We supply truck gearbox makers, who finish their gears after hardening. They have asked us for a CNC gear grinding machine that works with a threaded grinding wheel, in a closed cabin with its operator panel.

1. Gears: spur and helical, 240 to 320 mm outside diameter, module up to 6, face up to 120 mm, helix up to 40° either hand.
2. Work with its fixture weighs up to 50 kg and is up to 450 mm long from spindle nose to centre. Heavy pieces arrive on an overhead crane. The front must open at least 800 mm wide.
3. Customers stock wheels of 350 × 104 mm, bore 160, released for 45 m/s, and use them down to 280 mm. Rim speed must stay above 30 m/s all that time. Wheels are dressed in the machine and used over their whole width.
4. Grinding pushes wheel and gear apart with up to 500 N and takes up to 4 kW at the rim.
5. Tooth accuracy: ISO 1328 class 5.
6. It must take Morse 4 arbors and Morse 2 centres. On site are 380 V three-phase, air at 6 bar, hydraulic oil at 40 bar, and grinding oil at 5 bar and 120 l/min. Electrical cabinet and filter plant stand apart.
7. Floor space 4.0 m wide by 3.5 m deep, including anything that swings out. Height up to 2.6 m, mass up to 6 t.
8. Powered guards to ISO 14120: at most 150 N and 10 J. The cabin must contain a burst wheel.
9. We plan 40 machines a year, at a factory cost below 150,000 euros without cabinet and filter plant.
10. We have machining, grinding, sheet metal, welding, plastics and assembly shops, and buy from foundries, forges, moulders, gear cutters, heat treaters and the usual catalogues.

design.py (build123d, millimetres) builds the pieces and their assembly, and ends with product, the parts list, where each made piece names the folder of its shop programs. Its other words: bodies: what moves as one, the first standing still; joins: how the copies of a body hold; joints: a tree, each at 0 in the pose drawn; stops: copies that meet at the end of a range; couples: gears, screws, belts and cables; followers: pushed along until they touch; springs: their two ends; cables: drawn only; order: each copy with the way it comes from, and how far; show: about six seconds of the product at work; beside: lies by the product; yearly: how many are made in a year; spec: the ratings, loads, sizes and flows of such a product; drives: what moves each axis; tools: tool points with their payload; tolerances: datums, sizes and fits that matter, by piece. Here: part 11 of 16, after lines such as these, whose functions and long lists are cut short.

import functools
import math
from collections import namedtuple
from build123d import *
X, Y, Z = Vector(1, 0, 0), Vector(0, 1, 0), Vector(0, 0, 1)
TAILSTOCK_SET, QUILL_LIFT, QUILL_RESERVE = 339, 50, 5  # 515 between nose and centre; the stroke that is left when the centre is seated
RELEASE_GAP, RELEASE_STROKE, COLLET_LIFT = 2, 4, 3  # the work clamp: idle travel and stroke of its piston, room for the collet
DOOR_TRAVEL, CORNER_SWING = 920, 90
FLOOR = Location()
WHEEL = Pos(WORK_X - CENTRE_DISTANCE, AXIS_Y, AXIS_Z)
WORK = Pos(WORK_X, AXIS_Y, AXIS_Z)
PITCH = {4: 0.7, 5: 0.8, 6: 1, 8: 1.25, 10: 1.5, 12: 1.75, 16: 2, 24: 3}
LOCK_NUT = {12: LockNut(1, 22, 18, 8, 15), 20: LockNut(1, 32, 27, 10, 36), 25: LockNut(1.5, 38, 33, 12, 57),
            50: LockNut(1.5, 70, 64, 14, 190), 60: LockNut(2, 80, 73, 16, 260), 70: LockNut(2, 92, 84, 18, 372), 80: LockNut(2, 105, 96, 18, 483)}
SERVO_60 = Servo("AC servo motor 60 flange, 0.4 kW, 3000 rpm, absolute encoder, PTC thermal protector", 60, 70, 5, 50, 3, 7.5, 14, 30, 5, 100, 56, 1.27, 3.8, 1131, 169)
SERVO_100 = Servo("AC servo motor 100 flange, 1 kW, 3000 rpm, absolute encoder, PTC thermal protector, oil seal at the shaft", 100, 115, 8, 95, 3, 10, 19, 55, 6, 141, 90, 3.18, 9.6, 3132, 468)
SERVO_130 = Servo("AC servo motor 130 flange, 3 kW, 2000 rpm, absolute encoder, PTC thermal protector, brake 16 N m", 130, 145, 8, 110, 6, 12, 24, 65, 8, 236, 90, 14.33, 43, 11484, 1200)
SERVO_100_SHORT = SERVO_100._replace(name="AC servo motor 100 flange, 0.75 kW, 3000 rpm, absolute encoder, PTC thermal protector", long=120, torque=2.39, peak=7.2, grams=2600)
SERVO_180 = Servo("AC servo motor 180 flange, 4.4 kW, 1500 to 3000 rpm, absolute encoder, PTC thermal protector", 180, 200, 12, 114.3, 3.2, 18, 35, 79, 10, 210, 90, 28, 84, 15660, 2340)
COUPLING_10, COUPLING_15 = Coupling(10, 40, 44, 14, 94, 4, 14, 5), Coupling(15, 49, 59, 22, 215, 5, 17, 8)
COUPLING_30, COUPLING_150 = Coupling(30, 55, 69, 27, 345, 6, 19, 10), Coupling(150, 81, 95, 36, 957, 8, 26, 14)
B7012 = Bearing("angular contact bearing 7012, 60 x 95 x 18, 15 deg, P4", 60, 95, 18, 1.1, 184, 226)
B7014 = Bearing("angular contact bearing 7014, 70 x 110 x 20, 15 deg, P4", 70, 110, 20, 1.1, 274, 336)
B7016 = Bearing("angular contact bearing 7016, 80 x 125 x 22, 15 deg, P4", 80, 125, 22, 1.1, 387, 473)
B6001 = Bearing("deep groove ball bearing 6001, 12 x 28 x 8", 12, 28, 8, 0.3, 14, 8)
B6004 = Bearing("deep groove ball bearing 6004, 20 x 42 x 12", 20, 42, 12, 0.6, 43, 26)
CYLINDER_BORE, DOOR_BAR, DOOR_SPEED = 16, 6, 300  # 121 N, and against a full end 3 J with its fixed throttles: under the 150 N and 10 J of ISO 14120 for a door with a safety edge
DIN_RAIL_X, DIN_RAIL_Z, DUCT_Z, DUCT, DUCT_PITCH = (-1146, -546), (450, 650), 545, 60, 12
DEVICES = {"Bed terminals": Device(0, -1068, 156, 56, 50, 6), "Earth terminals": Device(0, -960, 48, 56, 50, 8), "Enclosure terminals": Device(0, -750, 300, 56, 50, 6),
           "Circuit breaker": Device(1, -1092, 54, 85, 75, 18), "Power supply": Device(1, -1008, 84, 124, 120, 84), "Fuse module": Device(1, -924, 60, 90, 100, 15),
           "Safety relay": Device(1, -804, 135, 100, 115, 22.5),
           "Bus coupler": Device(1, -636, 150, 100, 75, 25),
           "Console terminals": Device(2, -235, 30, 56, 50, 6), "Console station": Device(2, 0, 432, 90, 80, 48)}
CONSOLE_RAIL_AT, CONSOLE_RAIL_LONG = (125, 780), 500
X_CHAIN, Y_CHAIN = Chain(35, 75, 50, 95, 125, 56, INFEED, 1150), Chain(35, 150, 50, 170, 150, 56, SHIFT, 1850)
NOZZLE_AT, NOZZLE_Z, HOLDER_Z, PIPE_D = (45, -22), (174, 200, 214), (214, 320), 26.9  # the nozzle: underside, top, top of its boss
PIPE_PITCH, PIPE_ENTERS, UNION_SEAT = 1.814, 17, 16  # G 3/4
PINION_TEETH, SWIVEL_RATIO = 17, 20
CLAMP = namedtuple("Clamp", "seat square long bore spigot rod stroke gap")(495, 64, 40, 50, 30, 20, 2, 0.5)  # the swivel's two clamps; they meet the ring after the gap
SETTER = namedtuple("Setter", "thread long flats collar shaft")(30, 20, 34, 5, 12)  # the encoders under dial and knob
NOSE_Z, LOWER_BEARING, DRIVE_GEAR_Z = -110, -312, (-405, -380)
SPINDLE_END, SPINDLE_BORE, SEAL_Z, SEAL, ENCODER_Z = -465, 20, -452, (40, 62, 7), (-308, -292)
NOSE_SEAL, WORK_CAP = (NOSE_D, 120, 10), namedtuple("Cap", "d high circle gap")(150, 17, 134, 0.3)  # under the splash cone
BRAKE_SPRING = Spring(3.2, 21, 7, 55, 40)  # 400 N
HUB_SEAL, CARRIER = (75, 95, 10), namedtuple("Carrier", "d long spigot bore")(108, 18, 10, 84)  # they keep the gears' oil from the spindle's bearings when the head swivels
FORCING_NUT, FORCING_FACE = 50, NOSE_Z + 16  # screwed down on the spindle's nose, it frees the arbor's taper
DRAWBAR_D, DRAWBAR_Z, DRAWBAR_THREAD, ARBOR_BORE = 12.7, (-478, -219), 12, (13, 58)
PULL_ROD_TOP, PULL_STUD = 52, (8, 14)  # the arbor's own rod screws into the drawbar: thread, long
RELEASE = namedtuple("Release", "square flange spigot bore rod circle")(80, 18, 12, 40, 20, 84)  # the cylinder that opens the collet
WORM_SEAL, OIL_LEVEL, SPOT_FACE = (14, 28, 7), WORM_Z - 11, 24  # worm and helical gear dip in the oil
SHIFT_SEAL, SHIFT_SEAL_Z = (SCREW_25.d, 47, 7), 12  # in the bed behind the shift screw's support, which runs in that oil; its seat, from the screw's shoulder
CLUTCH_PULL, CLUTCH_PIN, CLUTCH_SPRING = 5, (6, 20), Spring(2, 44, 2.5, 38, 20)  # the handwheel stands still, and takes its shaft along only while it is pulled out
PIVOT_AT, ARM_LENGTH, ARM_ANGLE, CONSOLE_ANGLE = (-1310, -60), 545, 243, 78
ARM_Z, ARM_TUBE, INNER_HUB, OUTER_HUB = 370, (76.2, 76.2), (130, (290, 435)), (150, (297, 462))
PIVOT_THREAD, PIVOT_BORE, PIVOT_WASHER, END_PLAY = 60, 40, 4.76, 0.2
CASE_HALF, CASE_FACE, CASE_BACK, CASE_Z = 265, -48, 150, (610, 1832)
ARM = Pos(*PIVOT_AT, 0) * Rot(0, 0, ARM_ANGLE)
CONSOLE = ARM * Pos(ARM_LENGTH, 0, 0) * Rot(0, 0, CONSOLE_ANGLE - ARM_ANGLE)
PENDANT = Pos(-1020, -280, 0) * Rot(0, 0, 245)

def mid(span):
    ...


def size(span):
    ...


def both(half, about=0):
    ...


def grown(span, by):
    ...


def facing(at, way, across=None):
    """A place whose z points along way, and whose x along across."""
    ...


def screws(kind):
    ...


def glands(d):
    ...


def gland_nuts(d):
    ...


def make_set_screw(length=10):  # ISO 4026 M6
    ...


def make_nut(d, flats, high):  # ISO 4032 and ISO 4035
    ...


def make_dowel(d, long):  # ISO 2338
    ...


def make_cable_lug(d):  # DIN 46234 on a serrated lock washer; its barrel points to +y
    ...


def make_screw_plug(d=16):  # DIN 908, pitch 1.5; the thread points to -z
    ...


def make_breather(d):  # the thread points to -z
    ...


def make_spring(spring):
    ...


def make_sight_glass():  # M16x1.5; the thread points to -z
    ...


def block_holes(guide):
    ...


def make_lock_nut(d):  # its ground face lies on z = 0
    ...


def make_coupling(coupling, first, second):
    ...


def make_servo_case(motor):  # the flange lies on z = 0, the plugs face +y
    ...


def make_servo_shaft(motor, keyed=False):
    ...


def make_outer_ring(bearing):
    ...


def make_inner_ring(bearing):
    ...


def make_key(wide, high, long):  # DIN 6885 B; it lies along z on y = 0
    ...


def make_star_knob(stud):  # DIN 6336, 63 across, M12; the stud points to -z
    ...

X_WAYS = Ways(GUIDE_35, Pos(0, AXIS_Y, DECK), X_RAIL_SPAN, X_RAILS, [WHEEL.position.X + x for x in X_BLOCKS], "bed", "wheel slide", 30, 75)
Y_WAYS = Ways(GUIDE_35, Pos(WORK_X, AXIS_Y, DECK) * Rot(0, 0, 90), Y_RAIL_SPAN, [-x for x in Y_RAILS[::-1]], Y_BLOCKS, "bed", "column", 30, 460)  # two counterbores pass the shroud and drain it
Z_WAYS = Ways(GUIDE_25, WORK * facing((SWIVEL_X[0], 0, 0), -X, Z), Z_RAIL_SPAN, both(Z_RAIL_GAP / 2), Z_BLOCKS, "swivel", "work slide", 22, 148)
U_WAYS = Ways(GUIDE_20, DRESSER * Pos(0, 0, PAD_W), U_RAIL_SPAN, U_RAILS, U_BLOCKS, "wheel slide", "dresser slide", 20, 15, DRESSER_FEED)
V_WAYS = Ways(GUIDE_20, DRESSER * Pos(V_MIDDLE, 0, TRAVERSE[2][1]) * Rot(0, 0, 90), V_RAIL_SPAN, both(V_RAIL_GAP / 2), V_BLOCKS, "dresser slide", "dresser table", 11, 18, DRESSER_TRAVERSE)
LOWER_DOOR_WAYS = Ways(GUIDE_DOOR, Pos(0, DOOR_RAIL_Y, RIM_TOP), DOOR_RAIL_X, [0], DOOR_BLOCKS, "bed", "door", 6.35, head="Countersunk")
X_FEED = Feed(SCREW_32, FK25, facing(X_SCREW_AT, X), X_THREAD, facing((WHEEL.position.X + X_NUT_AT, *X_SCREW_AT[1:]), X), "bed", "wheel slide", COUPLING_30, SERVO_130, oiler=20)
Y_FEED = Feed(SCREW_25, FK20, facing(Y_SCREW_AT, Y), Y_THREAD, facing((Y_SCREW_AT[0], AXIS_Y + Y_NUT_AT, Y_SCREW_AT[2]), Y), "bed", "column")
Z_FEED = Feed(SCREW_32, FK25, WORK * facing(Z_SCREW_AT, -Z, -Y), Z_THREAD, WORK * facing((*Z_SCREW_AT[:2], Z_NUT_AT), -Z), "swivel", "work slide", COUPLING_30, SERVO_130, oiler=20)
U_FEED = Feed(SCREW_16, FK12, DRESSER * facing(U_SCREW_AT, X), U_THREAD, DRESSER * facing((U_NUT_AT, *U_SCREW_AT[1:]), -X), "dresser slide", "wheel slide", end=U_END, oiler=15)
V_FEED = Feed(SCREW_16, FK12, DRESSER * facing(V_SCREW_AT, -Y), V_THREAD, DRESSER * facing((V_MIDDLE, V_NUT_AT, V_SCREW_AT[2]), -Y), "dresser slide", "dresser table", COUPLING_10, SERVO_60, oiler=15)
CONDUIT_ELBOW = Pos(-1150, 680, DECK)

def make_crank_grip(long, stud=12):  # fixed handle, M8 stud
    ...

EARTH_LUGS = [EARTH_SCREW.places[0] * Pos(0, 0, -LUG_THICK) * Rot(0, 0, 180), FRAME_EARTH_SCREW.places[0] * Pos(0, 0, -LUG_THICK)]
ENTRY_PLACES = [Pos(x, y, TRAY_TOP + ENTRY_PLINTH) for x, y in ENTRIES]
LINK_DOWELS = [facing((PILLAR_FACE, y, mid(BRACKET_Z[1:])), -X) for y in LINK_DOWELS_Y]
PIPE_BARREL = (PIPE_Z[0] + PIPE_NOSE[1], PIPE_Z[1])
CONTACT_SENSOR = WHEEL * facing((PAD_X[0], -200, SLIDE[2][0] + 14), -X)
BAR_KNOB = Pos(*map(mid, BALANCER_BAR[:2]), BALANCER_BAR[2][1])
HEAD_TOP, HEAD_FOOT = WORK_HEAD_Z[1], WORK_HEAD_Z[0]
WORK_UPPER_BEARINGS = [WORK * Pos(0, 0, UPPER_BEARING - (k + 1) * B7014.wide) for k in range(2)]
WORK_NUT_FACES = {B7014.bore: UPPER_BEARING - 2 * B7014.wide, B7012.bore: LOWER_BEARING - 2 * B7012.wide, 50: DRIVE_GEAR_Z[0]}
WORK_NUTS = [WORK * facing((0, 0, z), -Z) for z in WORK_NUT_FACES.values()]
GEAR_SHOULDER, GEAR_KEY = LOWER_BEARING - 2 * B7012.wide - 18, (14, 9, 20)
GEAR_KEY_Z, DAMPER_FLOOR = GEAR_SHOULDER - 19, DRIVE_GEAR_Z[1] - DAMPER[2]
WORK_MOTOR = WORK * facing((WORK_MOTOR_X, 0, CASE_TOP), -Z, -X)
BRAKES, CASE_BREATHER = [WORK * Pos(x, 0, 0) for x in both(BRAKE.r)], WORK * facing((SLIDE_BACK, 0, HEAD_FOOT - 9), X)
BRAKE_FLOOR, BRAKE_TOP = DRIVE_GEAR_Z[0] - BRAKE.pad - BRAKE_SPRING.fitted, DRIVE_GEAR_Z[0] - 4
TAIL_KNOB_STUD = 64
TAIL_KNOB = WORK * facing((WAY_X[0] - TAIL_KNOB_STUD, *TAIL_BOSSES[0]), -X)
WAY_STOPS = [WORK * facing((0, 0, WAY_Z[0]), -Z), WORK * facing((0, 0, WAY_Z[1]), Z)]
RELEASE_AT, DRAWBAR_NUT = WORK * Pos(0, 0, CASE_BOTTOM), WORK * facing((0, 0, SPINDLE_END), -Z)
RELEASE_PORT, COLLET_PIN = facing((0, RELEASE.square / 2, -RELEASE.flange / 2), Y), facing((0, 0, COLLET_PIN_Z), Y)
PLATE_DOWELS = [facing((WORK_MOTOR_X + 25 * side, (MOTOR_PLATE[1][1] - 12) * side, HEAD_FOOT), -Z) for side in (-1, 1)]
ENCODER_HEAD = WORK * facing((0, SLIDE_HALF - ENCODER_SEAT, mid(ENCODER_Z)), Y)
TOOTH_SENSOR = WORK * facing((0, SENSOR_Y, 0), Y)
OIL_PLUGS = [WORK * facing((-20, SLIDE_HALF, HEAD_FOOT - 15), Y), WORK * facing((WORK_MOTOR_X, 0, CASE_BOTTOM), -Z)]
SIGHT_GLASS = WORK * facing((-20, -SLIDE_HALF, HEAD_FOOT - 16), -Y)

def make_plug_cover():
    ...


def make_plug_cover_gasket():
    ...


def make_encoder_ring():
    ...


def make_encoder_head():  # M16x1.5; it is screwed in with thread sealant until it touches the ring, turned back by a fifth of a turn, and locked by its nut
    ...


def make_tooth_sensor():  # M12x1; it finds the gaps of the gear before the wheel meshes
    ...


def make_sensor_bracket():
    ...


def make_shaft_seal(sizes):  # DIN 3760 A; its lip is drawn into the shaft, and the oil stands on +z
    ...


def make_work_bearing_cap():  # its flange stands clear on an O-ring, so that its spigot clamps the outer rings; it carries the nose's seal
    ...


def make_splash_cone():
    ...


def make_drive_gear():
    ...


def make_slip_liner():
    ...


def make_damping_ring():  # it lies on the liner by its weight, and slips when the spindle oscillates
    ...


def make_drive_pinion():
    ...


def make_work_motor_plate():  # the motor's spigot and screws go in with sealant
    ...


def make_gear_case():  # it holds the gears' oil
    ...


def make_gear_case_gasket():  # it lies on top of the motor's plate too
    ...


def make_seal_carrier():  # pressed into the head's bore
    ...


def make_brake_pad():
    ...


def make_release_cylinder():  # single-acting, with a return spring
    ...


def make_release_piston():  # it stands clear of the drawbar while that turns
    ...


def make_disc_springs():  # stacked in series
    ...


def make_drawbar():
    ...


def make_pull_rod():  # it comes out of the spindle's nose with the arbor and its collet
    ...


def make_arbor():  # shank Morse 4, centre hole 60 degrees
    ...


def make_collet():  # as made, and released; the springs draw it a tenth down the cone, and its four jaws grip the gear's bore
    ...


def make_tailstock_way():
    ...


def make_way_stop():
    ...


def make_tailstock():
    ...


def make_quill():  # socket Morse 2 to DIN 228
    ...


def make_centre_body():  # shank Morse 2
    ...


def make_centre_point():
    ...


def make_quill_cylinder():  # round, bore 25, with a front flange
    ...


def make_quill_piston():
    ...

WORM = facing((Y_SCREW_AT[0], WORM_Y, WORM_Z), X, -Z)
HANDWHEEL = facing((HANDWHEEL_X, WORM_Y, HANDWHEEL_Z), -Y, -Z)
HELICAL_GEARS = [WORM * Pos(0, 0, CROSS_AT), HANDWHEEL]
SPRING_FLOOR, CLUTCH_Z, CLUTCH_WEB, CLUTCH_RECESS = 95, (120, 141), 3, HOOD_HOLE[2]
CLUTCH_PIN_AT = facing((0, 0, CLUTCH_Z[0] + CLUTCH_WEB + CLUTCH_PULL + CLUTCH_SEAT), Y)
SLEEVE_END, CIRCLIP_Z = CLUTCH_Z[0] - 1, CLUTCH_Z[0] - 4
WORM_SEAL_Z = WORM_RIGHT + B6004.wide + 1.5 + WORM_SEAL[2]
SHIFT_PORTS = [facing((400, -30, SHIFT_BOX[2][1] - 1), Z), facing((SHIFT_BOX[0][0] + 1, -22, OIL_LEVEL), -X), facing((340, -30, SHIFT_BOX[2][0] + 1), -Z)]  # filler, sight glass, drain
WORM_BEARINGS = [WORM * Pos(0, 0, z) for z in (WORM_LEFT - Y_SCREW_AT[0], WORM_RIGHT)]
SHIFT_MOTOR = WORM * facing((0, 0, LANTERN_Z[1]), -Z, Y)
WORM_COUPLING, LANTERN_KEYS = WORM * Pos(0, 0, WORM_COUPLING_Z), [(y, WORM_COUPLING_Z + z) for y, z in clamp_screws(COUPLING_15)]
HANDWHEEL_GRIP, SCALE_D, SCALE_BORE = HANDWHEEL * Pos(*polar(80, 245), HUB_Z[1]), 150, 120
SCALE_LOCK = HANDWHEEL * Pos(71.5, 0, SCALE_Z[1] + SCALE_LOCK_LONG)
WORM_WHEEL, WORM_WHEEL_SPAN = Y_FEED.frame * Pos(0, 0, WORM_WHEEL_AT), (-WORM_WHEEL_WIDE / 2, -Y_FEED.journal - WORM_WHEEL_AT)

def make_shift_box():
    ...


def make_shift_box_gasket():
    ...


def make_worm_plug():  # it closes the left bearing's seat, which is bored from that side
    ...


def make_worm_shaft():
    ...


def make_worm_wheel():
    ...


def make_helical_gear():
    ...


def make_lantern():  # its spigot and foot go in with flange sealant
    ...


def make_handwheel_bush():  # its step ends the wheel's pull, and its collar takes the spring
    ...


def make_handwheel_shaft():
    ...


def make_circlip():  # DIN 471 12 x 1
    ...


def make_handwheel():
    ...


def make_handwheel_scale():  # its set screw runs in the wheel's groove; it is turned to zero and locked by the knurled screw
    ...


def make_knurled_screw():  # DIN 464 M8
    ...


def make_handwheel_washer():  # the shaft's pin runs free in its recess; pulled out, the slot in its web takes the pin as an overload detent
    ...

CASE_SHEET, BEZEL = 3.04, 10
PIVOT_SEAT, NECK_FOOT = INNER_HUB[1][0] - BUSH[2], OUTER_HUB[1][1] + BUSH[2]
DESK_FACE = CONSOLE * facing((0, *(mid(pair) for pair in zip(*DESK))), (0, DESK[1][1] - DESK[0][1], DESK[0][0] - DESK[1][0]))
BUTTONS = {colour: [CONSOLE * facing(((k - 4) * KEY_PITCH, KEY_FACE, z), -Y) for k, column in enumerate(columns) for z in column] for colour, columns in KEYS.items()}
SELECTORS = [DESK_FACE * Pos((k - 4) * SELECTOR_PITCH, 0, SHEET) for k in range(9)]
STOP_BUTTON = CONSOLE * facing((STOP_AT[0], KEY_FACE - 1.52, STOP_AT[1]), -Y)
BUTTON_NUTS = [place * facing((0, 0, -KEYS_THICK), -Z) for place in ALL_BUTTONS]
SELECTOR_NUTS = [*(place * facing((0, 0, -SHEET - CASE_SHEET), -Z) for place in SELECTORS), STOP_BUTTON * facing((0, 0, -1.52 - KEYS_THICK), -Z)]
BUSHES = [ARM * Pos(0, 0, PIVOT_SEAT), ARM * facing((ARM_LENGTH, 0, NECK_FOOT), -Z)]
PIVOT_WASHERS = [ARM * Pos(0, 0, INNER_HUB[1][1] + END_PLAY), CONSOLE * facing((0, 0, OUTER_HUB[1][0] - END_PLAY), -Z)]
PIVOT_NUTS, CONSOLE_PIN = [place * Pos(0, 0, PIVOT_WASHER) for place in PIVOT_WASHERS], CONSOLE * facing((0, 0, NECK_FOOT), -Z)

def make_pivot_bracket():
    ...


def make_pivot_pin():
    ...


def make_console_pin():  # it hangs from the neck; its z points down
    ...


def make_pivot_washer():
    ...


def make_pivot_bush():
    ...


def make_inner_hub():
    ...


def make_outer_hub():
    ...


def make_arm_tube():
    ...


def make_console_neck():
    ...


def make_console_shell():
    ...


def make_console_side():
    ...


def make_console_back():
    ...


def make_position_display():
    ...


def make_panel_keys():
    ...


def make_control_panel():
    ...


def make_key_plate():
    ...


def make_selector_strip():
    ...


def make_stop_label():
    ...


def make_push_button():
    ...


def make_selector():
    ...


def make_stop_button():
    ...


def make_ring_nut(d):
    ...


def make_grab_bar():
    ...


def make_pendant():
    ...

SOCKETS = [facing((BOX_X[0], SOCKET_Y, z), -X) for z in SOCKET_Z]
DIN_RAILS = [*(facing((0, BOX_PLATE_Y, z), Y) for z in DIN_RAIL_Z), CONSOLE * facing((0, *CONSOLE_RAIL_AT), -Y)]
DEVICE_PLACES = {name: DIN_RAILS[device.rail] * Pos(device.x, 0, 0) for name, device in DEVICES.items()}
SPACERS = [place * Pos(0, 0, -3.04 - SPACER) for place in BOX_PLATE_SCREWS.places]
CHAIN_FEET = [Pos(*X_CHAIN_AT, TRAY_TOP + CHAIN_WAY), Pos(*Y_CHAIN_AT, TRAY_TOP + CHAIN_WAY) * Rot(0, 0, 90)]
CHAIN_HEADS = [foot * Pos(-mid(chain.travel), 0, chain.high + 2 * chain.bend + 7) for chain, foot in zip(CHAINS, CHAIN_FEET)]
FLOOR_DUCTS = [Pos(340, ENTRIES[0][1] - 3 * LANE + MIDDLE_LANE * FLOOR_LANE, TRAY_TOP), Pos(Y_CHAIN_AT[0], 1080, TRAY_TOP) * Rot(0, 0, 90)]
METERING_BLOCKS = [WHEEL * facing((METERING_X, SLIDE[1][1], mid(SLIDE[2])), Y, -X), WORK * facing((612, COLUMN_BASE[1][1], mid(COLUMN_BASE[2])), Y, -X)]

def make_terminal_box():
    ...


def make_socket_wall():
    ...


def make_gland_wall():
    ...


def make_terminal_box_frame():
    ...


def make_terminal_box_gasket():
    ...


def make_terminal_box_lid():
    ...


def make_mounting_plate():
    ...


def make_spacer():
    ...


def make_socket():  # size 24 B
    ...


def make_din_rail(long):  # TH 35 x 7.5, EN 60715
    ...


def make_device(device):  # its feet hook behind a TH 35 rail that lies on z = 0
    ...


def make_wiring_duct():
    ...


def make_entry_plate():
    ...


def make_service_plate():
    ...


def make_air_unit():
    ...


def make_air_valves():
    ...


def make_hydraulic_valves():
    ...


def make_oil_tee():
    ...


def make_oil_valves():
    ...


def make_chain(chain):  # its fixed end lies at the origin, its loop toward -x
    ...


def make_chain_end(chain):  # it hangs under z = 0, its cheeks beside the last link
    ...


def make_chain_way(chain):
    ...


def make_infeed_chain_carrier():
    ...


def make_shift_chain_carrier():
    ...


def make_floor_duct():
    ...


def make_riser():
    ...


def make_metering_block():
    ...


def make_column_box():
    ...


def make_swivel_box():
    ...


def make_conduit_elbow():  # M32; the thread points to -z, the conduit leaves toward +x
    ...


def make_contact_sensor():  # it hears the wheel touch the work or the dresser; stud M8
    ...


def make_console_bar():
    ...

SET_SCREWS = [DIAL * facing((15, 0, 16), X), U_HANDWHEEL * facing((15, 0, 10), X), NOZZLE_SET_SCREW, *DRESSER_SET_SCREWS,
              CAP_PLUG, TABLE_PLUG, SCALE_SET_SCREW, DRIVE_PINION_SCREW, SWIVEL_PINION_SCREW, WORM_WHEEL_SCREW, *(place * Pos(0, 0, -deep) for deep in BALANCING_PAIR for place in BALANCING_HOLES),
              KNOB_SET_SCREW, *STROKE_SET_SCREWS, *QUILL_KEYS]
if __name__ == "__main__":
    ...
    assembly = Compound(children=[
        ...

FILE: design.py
        *[place * make_outer_ring(B7014) for place in WORK_UPPER_BEARINGS],  # Work upper bearing outer
        *[place * make_inner_ring(B7014) for place in WORK_UPPER_BEARINGS],  # Work upper bearing inner
        WORK_NUTS[0] * make_lock_nut(70),  # Lock nut M70-1
        *[place * make_lock_nut(50) for place in (WORK_NUTS[2], WORK * facing((0, 0, FORCING_FACE), -Z))],  # Lock nut M50
        WORK * make_work_bearing_cap(),  # Work bearing cap-1
        WORK * make_splash_cone(),  # Splash cone-1
        WORK * Pos(0, 19.5, GEAR_KEY_Z) * make_key(*GEAR_KEY),  # Drive gear key-1
        WORK * make_drive_gear(),  # Drive gear-1
        WORK * make_slip_liner(),  # Slip liner-1
        WORK * make_damping_ring(),  # Damping ring-1
        WORK_MOTOR * make_drive_pinion(),  # Drive pinion-1
        WORK_MOTOR * make_servo_case(SERVO_100),  # Work motor case-1
        WORK_MOTOR * make_servo_shaft(SERVO_100, True),  # Work motor shaft-1
        WORK * make_work_motor_plate(),  # Work motor plate-1
        *[place * Pos(0, 0, -10) * make_dowel(6, 20) for place in (*(WORK * dowel for dowel in PLATE_DOWELS), HANDWHEEL * CLUTCH_PIN_AT, *(WHEEL * dowel * Pos(0, 0, 10) for dowel in LINK_DOWELS))],  # Dowel 6x20
        WORK * make_gear_case(),  # Gear case-1
        WORK * make_gear_case_gasket(),  # Gear case gasket-1
        WORK * make_seal_carrier(),  # Seal carrier-1
        WORK * facing((0, 0, HEAD_FOOT - CARRIER.long + HUB_SEAL[2] + 1), -Z) * make_shaft_seal(HUB_SEAL),  # Hub seal-1
        WORK * Pos(0, 0, HEAD_TOP + WORK_CAP.high - NOSE_SEAL[2]) * make_shaft_seal(NOSE_SEAL),  # Nose seal-1
        *[place * make_breather(10) for place in (CASE_BREATHER, SHIFT_PORTS[0])],  # Breather
        *[place * make_brake_pad() for place in BRAKES],  # Brake pad
        *[place * Pos(0, 0, BRAKE_FLOOR) * make_spring(BRAKE_SPRING) for place in BRAKES],  # Brake spring
        WORK * make_plug_cover_gasket(),  # Plug cover gasket-1
        WORK * make_plug_cover(),  # Plug cover-1
        WORK * Pos(0, 0, SEAL_Z) * make_shaft_seal(SEAL),  # Shaft seal-1
        *[place * make_screw_plug() for place in (*OIL_PLUGS, SHIFT_PORTS[2])],  # Screw plug
        *[place * make_sight_glass() for place in (SIGHT_GLASS, SHIFT_PORTS[1])],  # Sight glass
        WORK * make_encoder_ring(),  # Encoder ring-1
        ENCODER_HEAD * make_encoder_head(),  # Encoder head-1
        ENCODER_HEAD * make_nut(16, 24, 8),  # Encoder nut-1
        WORK * make_sensor_bracket(),  # Sensor bracket-1
        TOOTH_SENSOR * make_tooth_sensor(),  # Tooth sensor-1
        WORK * make_arbor(),  # Arbor-1
        WORK * make_collet(),  # Collet-1
        WORK * COLLET_PIN * Pos(0, 0, -17.5) * make_dowel(6, 35),  # Collet pin-1
        WORK * make_drawbar(),  # Drawbar-1
        WORK * make_pull_rod(),  # Pull rod-1
        WORK * Pos(0, 0, SPINDLE_END) * make_disc_springs(),  # Disc springs-1
        RELEASE_AT * make_release_cylinder(),  # Release cylinder-1
        RELEASE_AT * make_release_piston(),  # Release piston-1
        WORK * make_tailstock_way(),  # Tailstock way-1
        *[place * make_way_stop() for place in WAY_STOPS],  # Way stop
        WORK * make_tailstock(),  # Tailstock-1
        TAIL_KNOB * make_star_knob(TAIL_KNOB_STUD),  # Tailstock knob-1
        WORK * Rot(0, 0, -90) * make_quill(),  # Quill-1
        WORK * make_centre_body(),  # Live centre body-1
        WORK * make_centre_point(),  # Live centre point-1
        WORK * make_quill_cylinder(),  # Quill cylinder-1
        WORK * make_quill_piston(),  # Quill piston-1
        FLOOR * make_shift_box(),  # Shift box-1
        FLOOR * make_shift_box_gasket(),  # Shift box gasket-1
        WORM * facing((0, 0, WORM_SEAL_Z), -Z) * make_shaft_seal(WORM_SEAL),  # Worm seal-1
        Y_FEED.frame * facing((0, 0, SHIFT_SEAL_Z), -Z) * make_shaft_seal(SHIFT_SEAL),  # Y screw seal-1
        WORM * make_worm_shaft(),  # Worm shaft-1
        WORM_WHEEL * make_worm_wheel(),  # Worm wheel-1
        WORM_WHEEL * Pos(0, 5.5, 0) * make_key(5, 5, 18),  # Key 5x5x18-1
        *[place * make_helical_gear() for place in HELICAL_GEARS],  # Helical gear
        WORM_BEARINGS[1] * make_outer_ring(B6004),  # Worm right bearing outer-1
        WORM_BEARINGS[1] * make_inner_ring(B6004),  # Worm right bearing inner-1
        WORM * make_lantern(),  # Lantern-1
        WORM_COUPLING * make_coupling(COUPLING_15, 14, SERVO_100.shaft),  # Y coupling-1
        SHIFT_MOTOR * make_servo_case(SERVO_100_SHORT),  # Y motor case-1
        SHIFT_MOTOR * make_servo_shaft(SERVO_100_SHORT),  # Y motor shaft-1
        HANDWHEEL * make_handwheel_bush(),  # Handwheel bush-1
        WORM * make_worm_plug(),  # Worm plug-1
        HANDWHEEL * make_handwheel_shaft(),  # Handwheel shaft-1
        HANDWHEEL * make_handwheel(),  # Handwheel-1
        HANDWHEEL * make_handwheel_scale(),  # Handwheel scale-1
        HANDWHEEL * make_handwheel_washer(),  # Handwheel washer-1
        HANDWHEEL * Pos(0, 0, SPRING_FLOOR) * make_spring(CLUTCH_SPRING),  # Handwheel spring-1
        HANDWHEEL * Pos(0, 0, CIRCLIP_Z) * make_circlip(),  # Circlip 12-1
        HANDWHEEL_GRIP * make_crank_grip(70),  # Handwheel grip-1
        *[place * make_knurled_screw() for place in (SCALE_LOCK, WHEEL * BAR_KNOB)],  # Knurled screw
        FLOOR * make_pivot_bracket(),  # Pivot bracket-1
        ARM * make_pivot_pin(),  # Pivot pin-1
        *[place * make_pivot_bush() for place in BUSHES],  # Pivot bush
        CONSOLE_PIN * make_console_pin(),  # Console pin-1
        *[place * make_pivot_washer() for place in PIVOT_WASHERS],  # Pivot washer
        *[place * make_lock_nut(PIVOT_THREAD) for place in PIVOT_NUTS],  # Lock nut M60
        ARM * make_inner_hub(),  # Inner hub-1
        ARM * make_arm_tube(),  # Arm tube-1
        ARM * Pos(ARM_LENGTH, 0, 0) * make_outer_hub(),  # Outer hub-1
        CONSOLE * make_console_neck(),  # Console neck-1
        CONSOLE * make_console_shell(),  # Console shell-1
        *[CONSOLE * Pos(x, 0, 0) * make_console_side() for x in both(CASE_HALF - CASE_SHEET / 2)],  # Console side
        CONSOLE * make_console_back(),  # Console back-1
        CONSOLE * make_position_display(),  # Position display-1
        CONSOLE * make_control_panel(),  # Control panel-1
        CONSOLE * make_panel_keys(),  # Panel keys-1
        CONSOLE * make_key_plate(),  # Key plate-1
        DESK_FACE * make_selector_strip(),  # Selector strip-1
        *[place * make_push_button() for place in BUTTONS["Red"]],  # Red button
        *[place * make_push_button() for place in BUTTONS["White"]],  # White button
        *[place * make_push_button() for place in BUTTONS["Yellow"]],  # Yellow button
        *[place * make_push_button() for place in BUTTONS["Grey"]],  # Grey button
        *[place * make_ring_nut(16) for place in BUTTON_NUTS],  # Ring nut M16
        *[place * make_selector() for place in SELECTORS],  # Selector
        STOP_BUTTON * make_stop_label(),  # Stop label-1
        STOP_BUTTON * make_stop_button(),  # Emergency stop-1
        *[place * make_ring_nut(22) for place in SELECTOR_NUTS],  # Ring nut M22
        CONSOLE * make_grab_bar(),  # Grab bar-1
        PENDANT * make_pendant(),  # Pendant-1
        FLOOR * make_terminal_box(),  # Terminal box-1
        FLOOR * make_socket_wall(),  # Socket wall-1
        FLOOR * make_gland_wall(),  # Gland wall-1
        FLOOR * make_terminal_box_frame(),  # Terminal box frame-1
        FLOOR * make_terminal_box_gasket(),  # Terminal box gasket-1
        FLOOR * make_terminal_box_lid(),  # Terminal box lid-1
        FLOOR * make_mounting_plate(),  # Mounting plate-1
        *[place * make_spacer() for place in SPACERS],  # Spacer
        *[place * make_cable_lug(6) for place in EARTH_LUGS],  # Earth lug
        SOCKETS[0] * make_socket(),  # Signal socket-1
        SOCKETS[1] * make_socket(),  # Motor socket-1
        SOCKETS[2] * make_socket(),  # Mains socket-1
        *[place * Pos(mid(DIN_RAIL_X), 0, 0) * make_din_rail(size(DIN_RAIL_X)) for place in DIN_RAILS[:2]],  # DIN rail
        FLOOR * make_wiring_duct(),  # Wiring duct-1
        DEVICE_PLACES["Bed terminals"] * make_device(DEVICES["Bed terminals"]),  # Bed terminals-1
        DEVICE_PLACES["Earth terminals"] * make_device(DEVICES["Earth terminals"]),  # Earth terminals-1
        DEVICE_PLACES["Enclosure terminals"] * make_device(DEVICES["Enclosure terminals"]),  # Enclosure terminals-1
        DEVICE_PLACES["Circuit breaker"] * make_device(DEVICES["Circuit breaker"]),  # Circuit breaker-1
        DEVICE_PLACES["Power supply"] * make_device(DEVICES["Power supply"]),  # Power supply-1
        DEVICE_PLACES["Fuse module"] * make_device(DEVICES["Fuse module"]),  # Fuse module-1
        DEVICE_PLACES["Safety relay"] * make_device(DEVICES["Safety relay"]),  # Safety relay-1
        DEVICE_PLACES["Bus coupler"] * make_device(DEVICES["Bus coupler"]),  # Bus coupler-1
        DEVICE_PLACES["Console terminals"] * make_device(DEVICES["Console terminals"]),  # Console terminals-1
        DEVICE_PLACES["Console station"] * make_device(DEVICES["Console station"]),  # Console station-1
        CONSOLE * make_console_bar(),  # Console bar-1
        DIN_RAILS[2] * make_din_rail(CONSOLE_RAIL_LONG),  # Console DIN rail-1
        *[place * make_entry_plate() for place in ENTRY_PLACES],  # Cable entry
        FLOOR * make_service_plate(),  # Service plate-1
        FLOOR * make_air_unit(),  # Air unit-1
        FLOOR * make_air_valves(),  # Air valves-1
        FLOOR * make_hydraulic_valves(),  # Hydraulic valves-1
        FLOOR * make_oil_tee(),  # Lubrication tee-1
        FLOOR * make_oil_valves(),  # Oil valves-1
        CHAIN_FEET[0] * make_chain_way(X_CHAIN),  # X chain way-1
        CHAIN_FEET[0] * make_chain(X_CHAIN),  # X drag chain-1
        CHAIN_HEADS[0] * make_chain_end(X_CHAIN),  # X chain end-1
        FLOOR * make_infeed_chain_carrier(),  # X chain carrier-1
        CHAIN_FEET[1] * make_chain_way(Y_CHAIN),  # Y chain way-1
        CHAIN_FEET[1] * make_chain(Y_CHAIN),  # Y drag chain-1
        CHAIN_HEADS[1] * make_chain_end(Y_CHAIN),  # Y chain end-1
        WORK * make_shift_chain_carrier(),  # Y chain carrier-1
        *[place * make_floor_duct() for place in FLOOR_DUCTS],  # Floor duct
        FLOOR * make_riser(),  # Riser-1

        *[place * make_metering_block() for place in METERING_BLOCKS],  # Metering block
        WORK * make_column_box(),  # Column box-1
        WORK * make_swivel_box(),  # Swivel box-1
        CONDUIT_ELBOW * make_conduit_elbow(),  # Conduit elbow-1
        CONTACT_SENSOR * make_contact_sensor(),  # Contact sensor-1
        *glands(16),  # Gland M16
        *glands(20),  # Gland M20
        *gland_nuts(20),  # Gland nut M20
        *[place * make_set_screw() for place in SET_SCREWS],  # Set screw M6x10
        *screws("Button screw M5x8"),  # Button screw M5x8
        *screws("Button screw M5x10"),  # Button screw M5x10
        *screws("Button screw M6x12"),  # Button screw M6x12
        *screws("Cap screw M4x16"),  # Cap screw M4x16
        *screws("Cap screw M5x16"),  # Cap screw M5x16
        *screws("Cap screw M5x25"),  # Cap screw M5x25
        *screws("Cap screw M6x16"),  # Cap screw M6x16
        *screws("Cap screw M6x25"),  # Cap screw M6x25
        *screws("Cap screw M8x20"),  # Cap screw M8x20
        *screws("Cap screw M8x25"),  # Cap screw M8x25
        *screws("Cap screw M8x35"),  # Cap screw M8x35
        *screws("Cap screw M10x45"),  # Cap screw M10x45
        *screws("Cap screw M12x40"),  # Cap screw M12x40
        *screws("Cap screw M12x60"),  # Cap screw M12x60
        *screws("Cap screw M16x90"),  # Cap screw M16x90
        *screws("Countersunk screw M5x12"),  # Countersunk screw M5x12
    ])


# ================================================================ product
BLUE, WHITE, CREAM, DARK, BLACK = "#1f2536 paint", "#d9d9d0 paint", "#d6d0b8 paint", "#26262a paint", "black plastic"
STEEL, BLACKENED, GREY = "steel", "blackened steel", "#b4b4b0 paint"
IRON, PLAIN, SHEET_STEEL, C45, CASE_HARDENED, LIGHT = "cast iron", "mild steel S235", "steel DC01", "steel C45", "case-hardening steel 16MnCr5", "aluminium 6061-T6"
FEEDS = {"X": X_FEED, "Y": Y_FEED, "Z": Z_FEED, "U": U_FEED, "V": V_FEED}
WAYS = {"X": X_WAYS, "Y": Y_WAYS, "Z": Z_WAYS, "U": U_WAYS, "V": V_WAYS, "Door": LOWER_DOOR_WAYS}
BEARINGS = {"Wheel front": B7016, "Wheel rear": B7012, "Work upper": B7014, "Work lower": B7012, "Worm right": B6004,
            "Sealed": B6001._replace(name="deep groove ball bearing 6001-2RS, 12 x 28 x 8, sealed and greased for life")}
MOTORS = {"X": SERVO_130, "Y": SERVO_100_SHORT, "Z": SERVO_130, "U": SERVO_60, "V": SERVO_60, "Wheel": SERVO_180, "Work": SERVO_100, "Swivel": SERVO_130}
COUPLINGS = {"X": COUPLING_30, "Y": COUPLING_15, "Z": COUPLING_30, "V": COUPLING_10, "Wheel": COUPLING_150}
# A standard part that serves in several places is one piece: how many copies each place has, and the places, by which the lists below call them.
SHARED = {
    "Guide block 35": (4, "X block", "Y block"), "Guide block 25": (4, "Z block"), "Guide block 20": (4, "U block", "V block", "Door block"),
    "Rail 35": (2, "X rail", "Y rail"), "Ball nut 32": (1, "X nut", "Z nut"), "Ball nut 16": (1, "U nut", "V nut"), "End stop": (2, "U end stop", "V end stop"),
    "Support FK25": (1, "X support", "Z support"), "Support FK25 bearing": (1, "X support bearing", "Z support bearing"), "Lock nut M25": (1, "X lock nut", "Z lock nut"),
    "Support FK12": (1, "U support", "V support"), "Support FK12 bearing": (1, "U support bearing", "V support bearing"), "Lock nut M12": (1, "U lock nut", "V lock nut", "Drawbar nut"),
    "Feed coupling": (1, "X coupling", "Z coupling"), "Dowel 10x30": (2, "Pedestal dowel", "Stop pin", "Shift box dowel"), "Star knob": (1, "Left lamp knob", "Right lamp knob", "Balancer knob"),
    **{f"Servo motor 60 {part}": (1, f"U motor {part}", f"V motor {part}") for part in ("case", "shaft")},
    **{f"Servo motor 130 {part}": (1, f"Swivel motor {part}", f"Z motor {part}", f"X motor {part}") for part in ("case", "shaft")},
    **{f"Spindle bearing 7012 {ring}": (2, f"Wheel rear bearing {ring}", f"Work lower bearing {ring}") for ring in ("outer", "inner")},
}
PIECE_AT = {place: piece for piece, (_, *places) in SHARED.items() for place in places}
COPY_AT = {f"{place}-{k + 1}": f"{piece}-{n * each + k + 1}" for piece, (each, *places) in SHARED.items() for n, place in enumerate(places) for k in range(each)}


def one(*names):
    numbered = [name if name[0] == "@" or name.rpartition("-")[2].isdigit() else f"{name}-1" for name in names]
    return [COPY_AT.get(name, name) for name in numbered]


def copies(name, count, first=1):
    return one(*(f"{name}-{first + k}" for k in range(count)))


def made(material, finish, *names, **more):
    return {name: {"folder": name.lower().replace(" ", "_"), "material": material, "finish": finish, **more} for name in names}


def bought(what, finish, grams, material=C45, **more):
    return {"bought": what, "finish": finish, "grams": round(grams, 1), "material": material, **more}


def thread(male, d, pitch, span, at=(0, 0)):
    return {"male": male, "d": d, "pitch": pitch, "from": [*at, span[0]], "to": [*at, span[1]]}


def nut_seat(d, face, way):
    """The thread that takes a lock nut whose face stands at `face`; `way` points to the shaft's end."""
    nut = LOCK_NUT[d]
    return thread(True, d, nut.pitch, (face + way * (nut.high + 2), face))


def lock_nut(d):
    nut = LOCK_NUT[d]
    return bought(f"precision lock nut M{d}x{nut.pitch}, self-locking by radial set screws", BLACKENED, nut.grams, threads=[thread(False, d, nut.pitch, (0, nut.high))])


def star_knob(stud, tip=""):
    return bought(f"star knob DIN 6336, 63 across, stud M12x{stud}{tip}", BLACK, 70 + stud, "bakelite", threads=[thread(True, 12, PITCH[12], (0, -stud))])


def bellows(wide, folds, deep, grams):
    """A fold shuts to 4 and opens to 8 less than twice its depth; the flanges take 6."""
    return bought(f"bellows way cover {wide} wide, {folds} folds {deep} deep, {4 * folds + 6} to {(2 * deep - 8) * folds + 6} long, neoprene on fabric", "black rubber", grams, "rubber CR", flexible=True)


def axis_parts():
    parts = {}
    for name, ways in WAYS.items():
        guide = ways.guide
        parts[f"{name} rail"] = bought(f"profile rail size {guide.size}, {ways.long} long", STEEL, guide.rail_grams * ways.long)
        parts[f"{name} block"] = bought(f"guide carriage block size {guide.size}, preloaded, with wipers and {'oil port' if name in 'XY' else 'long-term lubrication unit'}", STEEL, guide.block_grams,
                                        threads=[thread(False, guide.thread, PITCH[guide.thread], (guide.top, guide.top - guide.deep), at) for at in block_holes(guide)])
    for name, feed in FEEDS.items():
        screw, support = feed.screw, feed.support
        unit = f"ground ball screw {screw.d} x {screw.lead}, cut to length, flange nut with {'long-term lubrication unit' if feed.oiler else 'oil port'}"
        fixed = f"fixed support unit FK{support.bore}, angular contact bearing pair{', open, for an oil bath' if feed is Y_FEED else ''}"
        parts[f"{name} screw"] = bought(unit, STEEL, screw.grams * (feed.thread + feed.journal), threads=[thread(True, support.bore, LOCK_NUT[support.bore].pitch, (-feed.journal, 2 - support.inner))])
        parts[f"{name} nut"] = bought(unit, STEEL, screw.nut_grams)
        parts[f"{name} support"], parts[f"{name} support bearing"] = bought(fixed, BLACKENED, support.grams), bought(fixed, STEEL, support.inner_grams)
        parts[f"{name} lock nut"] = lock_nut(support.bore)
    for name, motor in MOTORS.items():
        parts[f"{name} motor case"], parts[f"{name} motor shaft"] = bought(motor.name, DARK, motor.grams, LIGHT), bought(motor.name, STEEL, motor.shaft_grams)
    for name, coupling in COUPLINGS.items():
        parts[f"{name} coupling"] = bought(f"bellows coupling {coupling.torque} N m with clamp hubs", "aluminium", coupling.grams, LIGHT)
    for name, bearing in BEARINGS.items():
        for ring, grams in (("outer", bearing.outer_grams), ("inner", bearing.inner_grams)):
            parts[f"{name} bearing {ring}"] = bought(bearing.name, STEEL, grams, "bearing steel 100Cr6")
    return {PIECE_AT.get(name, name): part for name, part in parts.items()}


SLEWING_RING, PLANETARY = "slewing ring bearing 414, four-point, outer gear module 5, 99 teeth, induction hardened", f"planetary gearbox 115, ratio {SWIVEL_RATIO}, 260 N m, input with clamp hub"
ENCODER, LAMP, CONNECTOR_BOX = "hand wheel encoder 58, 100 pulses, spring detent at each, 24 V", "machine lamp 70 x 610, LED 24 V 24 W, IP67", "connector box with three 16-pole plugs, IP65"
DOOR_CYLINDER, QUILL_CYLINDER = f"rodless air cylinder, magnetically coupled, bore {CYLINDER_BORE}, stroke {DOOR_TRAVEL}, on feet, run at {DOOR_BAR} bar, with a fixed throttle 0.6 in each fitting", f"hydraulic flange cylinder, bore 25, stroke {QUILL_LIFT + QUILL_RESERVE}, 40 bar"
STROKE_ENCODER = f"setting encoder M{SETTER.thread}x1.5, 20 pulses, spring detent at each, 24 V, IP67"
OPERATOR_PANEL = "CNC operator panel with screen, 19 inch, 24 V 60 W"
CLAMP_CYLINDER = f"hydraulic clamping cylinder, bore {CLAMP.bore}, stroke {CLAMP.stroke}, 40 bar, spring return, bronze tip"
RELEASE_CYLINDER = f"hydraulic short-stroke cylinder, bore {RELEASE.bore}, stroke {RELEASE_STROKE}, 40 bar, spring return"
LUBRICATOR, DRESSER_MOTOR = "central lubrication pump 24 V 30 W with 2.7 l tank", "dressing motor spindle 70, 0.4 kW, 6000 rpm, PTC thermal protector"
PULL_THREAD = (PULL_STUD[0], PITCH[PULL_STUD[0]], (DRAWBAR_Z[1], DRAWBAR_Z[1] - PULL_STUD[1]))

PIECES = {
    **made(IRON, BLUE, "Bed", "Dial plate", "Small plate", "End cover", "Shift box", "Pivot bracket"),
    **made(IRON, CREAM, "Wheel slide", "Wheel head", "Dresser slide", "Column", "Work slide", "Gear case", "X nut bracket", "Y nut bracket", "Z nut bracket"),
    **made(IRON, DARK, "Swivel"),
    **made(IRON, "#2f4030 paint", "Tailstock"),
    **made("ductile iron", CREAM, "Wheel guard", "Guard cover"),
    **made("aluminium A356", CREAM, "Junction box", "Splash plate"),
    **made("aluminium A356", GREY, "Console neck"),
    **made("aluminium A356", DARK, "Handwheel"),
    **made(PLAIN, WHITE, "Right base tube", "Left base tube", "Floor cross tube", "Rear cross tube", "Rear post", "Right top tube", "Left top tube", "Roof beam", "Hinge post",
           "Plug box hanger", "Plug box arm", "Door head tube", "Door post", "Door post slant", "Door post foot", "Tray lip", "Lamp hanger", "Corner door stop", "Hood trim", "Hood trim slant",
           "Roof trim", "Door stile", "Door stile slant", "Door foot bar", "Door bracket", "Drip bar", "Window frame", "Hatch bar", "Coupling shelf",
           "Lock plate", "Tongue lug", "X chain way", "Y chain way", "Entry plinth"),
    **made(SHEET_STEEL, WHITE, "Rear tray", "Side tray", "Rear roof", "Left roof", "Rear wall", "Extraction collar", "Rear hatch", "Left wall", "Hood", "Right wall", "Door",
           "Louvre baffle", "Window retainer", "Corner door front", "Corner door side", "Corner door lining", "Floor duct", "Riser"),
    **made(SHEET_STEEL, BLUE, "Sump end", "Motor cover", "Terminal box", "Socket wall", "Gland wall", "Terminal box lid"),
    **made(PLAIN, BLUE, "Sump back", "Sump shell", "Sump outlet", "Worm plug", "Sill", "Infeed bellows end", "Front bellows end", "Terminal box frame", "Service plate"),
    **made("galvanised steel DX51D", "zinc steel", "Mounting plate"),
    **made(SHEET_STEEL, CREAM, "Splash shutter", "Plug cover", "Head cover", "Head cover front", "Head cover back", "Hand hole lid", "Gutter", "Column apron"),
    **made(SHEET_STEEL, DARK, "Stroke strip"),
    **made(SHEET_STEEL, GREY, "Console shell", "Console side", "Console back"),
    **made(SHEET_STEEL, "#4a4850 paint", "Way cover", "Shift way cover", "Swivel lid", "Selector strip"),
    **made(PLAIN, DARK, "Inner hub", "Outer hub", "Arm tube"),
    **made(PLAIN, CREAM, "Feed box lid", "Sensor bracket", "X chain carrier", "Y chain carrier"),
    **made(PLAIN, GREY, "Console bar"),
    **made(PLAIN, "zinc steel", "Pivot washer", "Corner door bolt"),
    **made(C45, "zinc steel", "Handwheel washer"),
    **made(LIGHT, CREAM, "Belt cover", "Feed box cap", "Feed box end", "Feed box plug", "Junction lid", "Cable hood", "Side cover", "Stroke switch box"),
    **made(LIGHT, WHITE, "Dresser head", "Terminal lid", "Cup seat", "Roll cup"),
    **made("PA12", "black plastic", "Rail hood"),
    **made("brass C260", "brass", "Oil pipe"),
    **made(LIGHT, "aluminium", "Lantern", "Dresser scale ring", "Dial ring", "Traverse knob"),
    **made(LIGHT, "#55555a paint", "Handwheel scale"),
    **made(LIGHT, "black anodised aluminium", "Dial wheel", "Dresser handwheel", "Balancer bracket", "Balancer link", "Balancer bar", "Bellows plate", "Stroke dial", "Nozzle arm"),
    **made(LIGHT, "#4a2428 paint", "Nozzle holder"),
    **made("aluminium 5052-H32", "#8f8b9c paint", "Key plate"),
    **made("aluminium 5052-H32", "aluminium", "Stroke scale"),
    **made(PLAIN, BLACKENED, "Nozzle lip", "Splash clamp"),
    **made(PLAIN, BLACKENED, "Nozzle", threads=[thread(False, PIPE_D, PIPE_PITCH, (NOZZLE_Z[2], NOZZLE_Z[2] - 20), NOZZLE_AT)]),
    **made(PLAIN, BLACKENED, "Nozzle pipe", threads=[thread(True, PIPE_D, PIPE_PITCH, span) for span in zip(PIPE_BARREL, grown(PIPE_BARREL, -18))]),
    **made(C45, BLACKENED, "Dresser table", "Traverse end plate", "U nut bracket", "V nut bracket", "Splash cone", "Way stop", "Work motor plate", "Damping ring",
           "End stop"),
    **made(C45, STEEL, "Wheel bearing cap", "Work bearing cap", "Wheel clamp ring", "Roll washer", "Handwheel shaft", "Outer spacer", "Inner spacer", "Seal carrier"),
    **made(C45, STEEL, "Pivot pin", threads=[nut_seat(PIVOT_THREAD, INNER_HUB[1][1] + END_PLAY + PIVOT_WASHER, 1)]),
    **made(C45, STEEL, "Console pin", threads=[nut_seat(PIVOT_THREAD, NECK_FOOT - OUTER_HUB[1][0] + END_PLAY + PIVOT_WASHER, 1)]),
    **made(CASE_HARDENED, STEEL, "Work spindle", threads=[nut_seat(d, face, -1) for d, face in WORK_NUT_FACES.items()]),
    **made(CASE_HARDENED, STEEL, "Drive button", "Wheel flange", "Drive gear", "Drive pinion", "Swivel pinion", "Quill", "Tailstock way", "Worm shaft", "Helical gear", "Collet"),
    **made(CASE_HARDENED, STEEL, "Arbor", threads=[thread(True, FORCING_NUT, LOCK_NUT[FORCING_NUT].pitch, (NOSE_Z + 3, FORCING_FACE - 4))]),
    **made(C45, BLACKENED, "Drawbar", threads=[thread(True, DRAWBAR_THREAD, LOCK_NUT[DRAWBAR_THREAD].pitch, (DRAWBAR_Z[0], SPINDLE_END + 6)), thread(False, *PULL_THREAD)]),
    **made(C45, BLACKENED, "Pull rod", threads=[thread(True, *PULL_THREAD)]),
    **made("PTFE slideway liner", "#4f7f78 plastic", "Slip liner"),
    **made("card", "#5f7f62 plastic", "Gear case gasket", "Shift box gasket"),
    **made("spring steel", STEEL, "Brake spring", "Handwheel spring"),
    **made("phosphor bronze", "bronze", "Worm wheel", "Pivot bush", "Handwheel bush", "Brake pad"),
    **made("rubber NBR", "black rubber", "Plug cover gasket", "Window gasket", "Motor cover gasket", "Terminal box gasket", "Door wiper", "Roof wiper"),
    **axis_parts(),
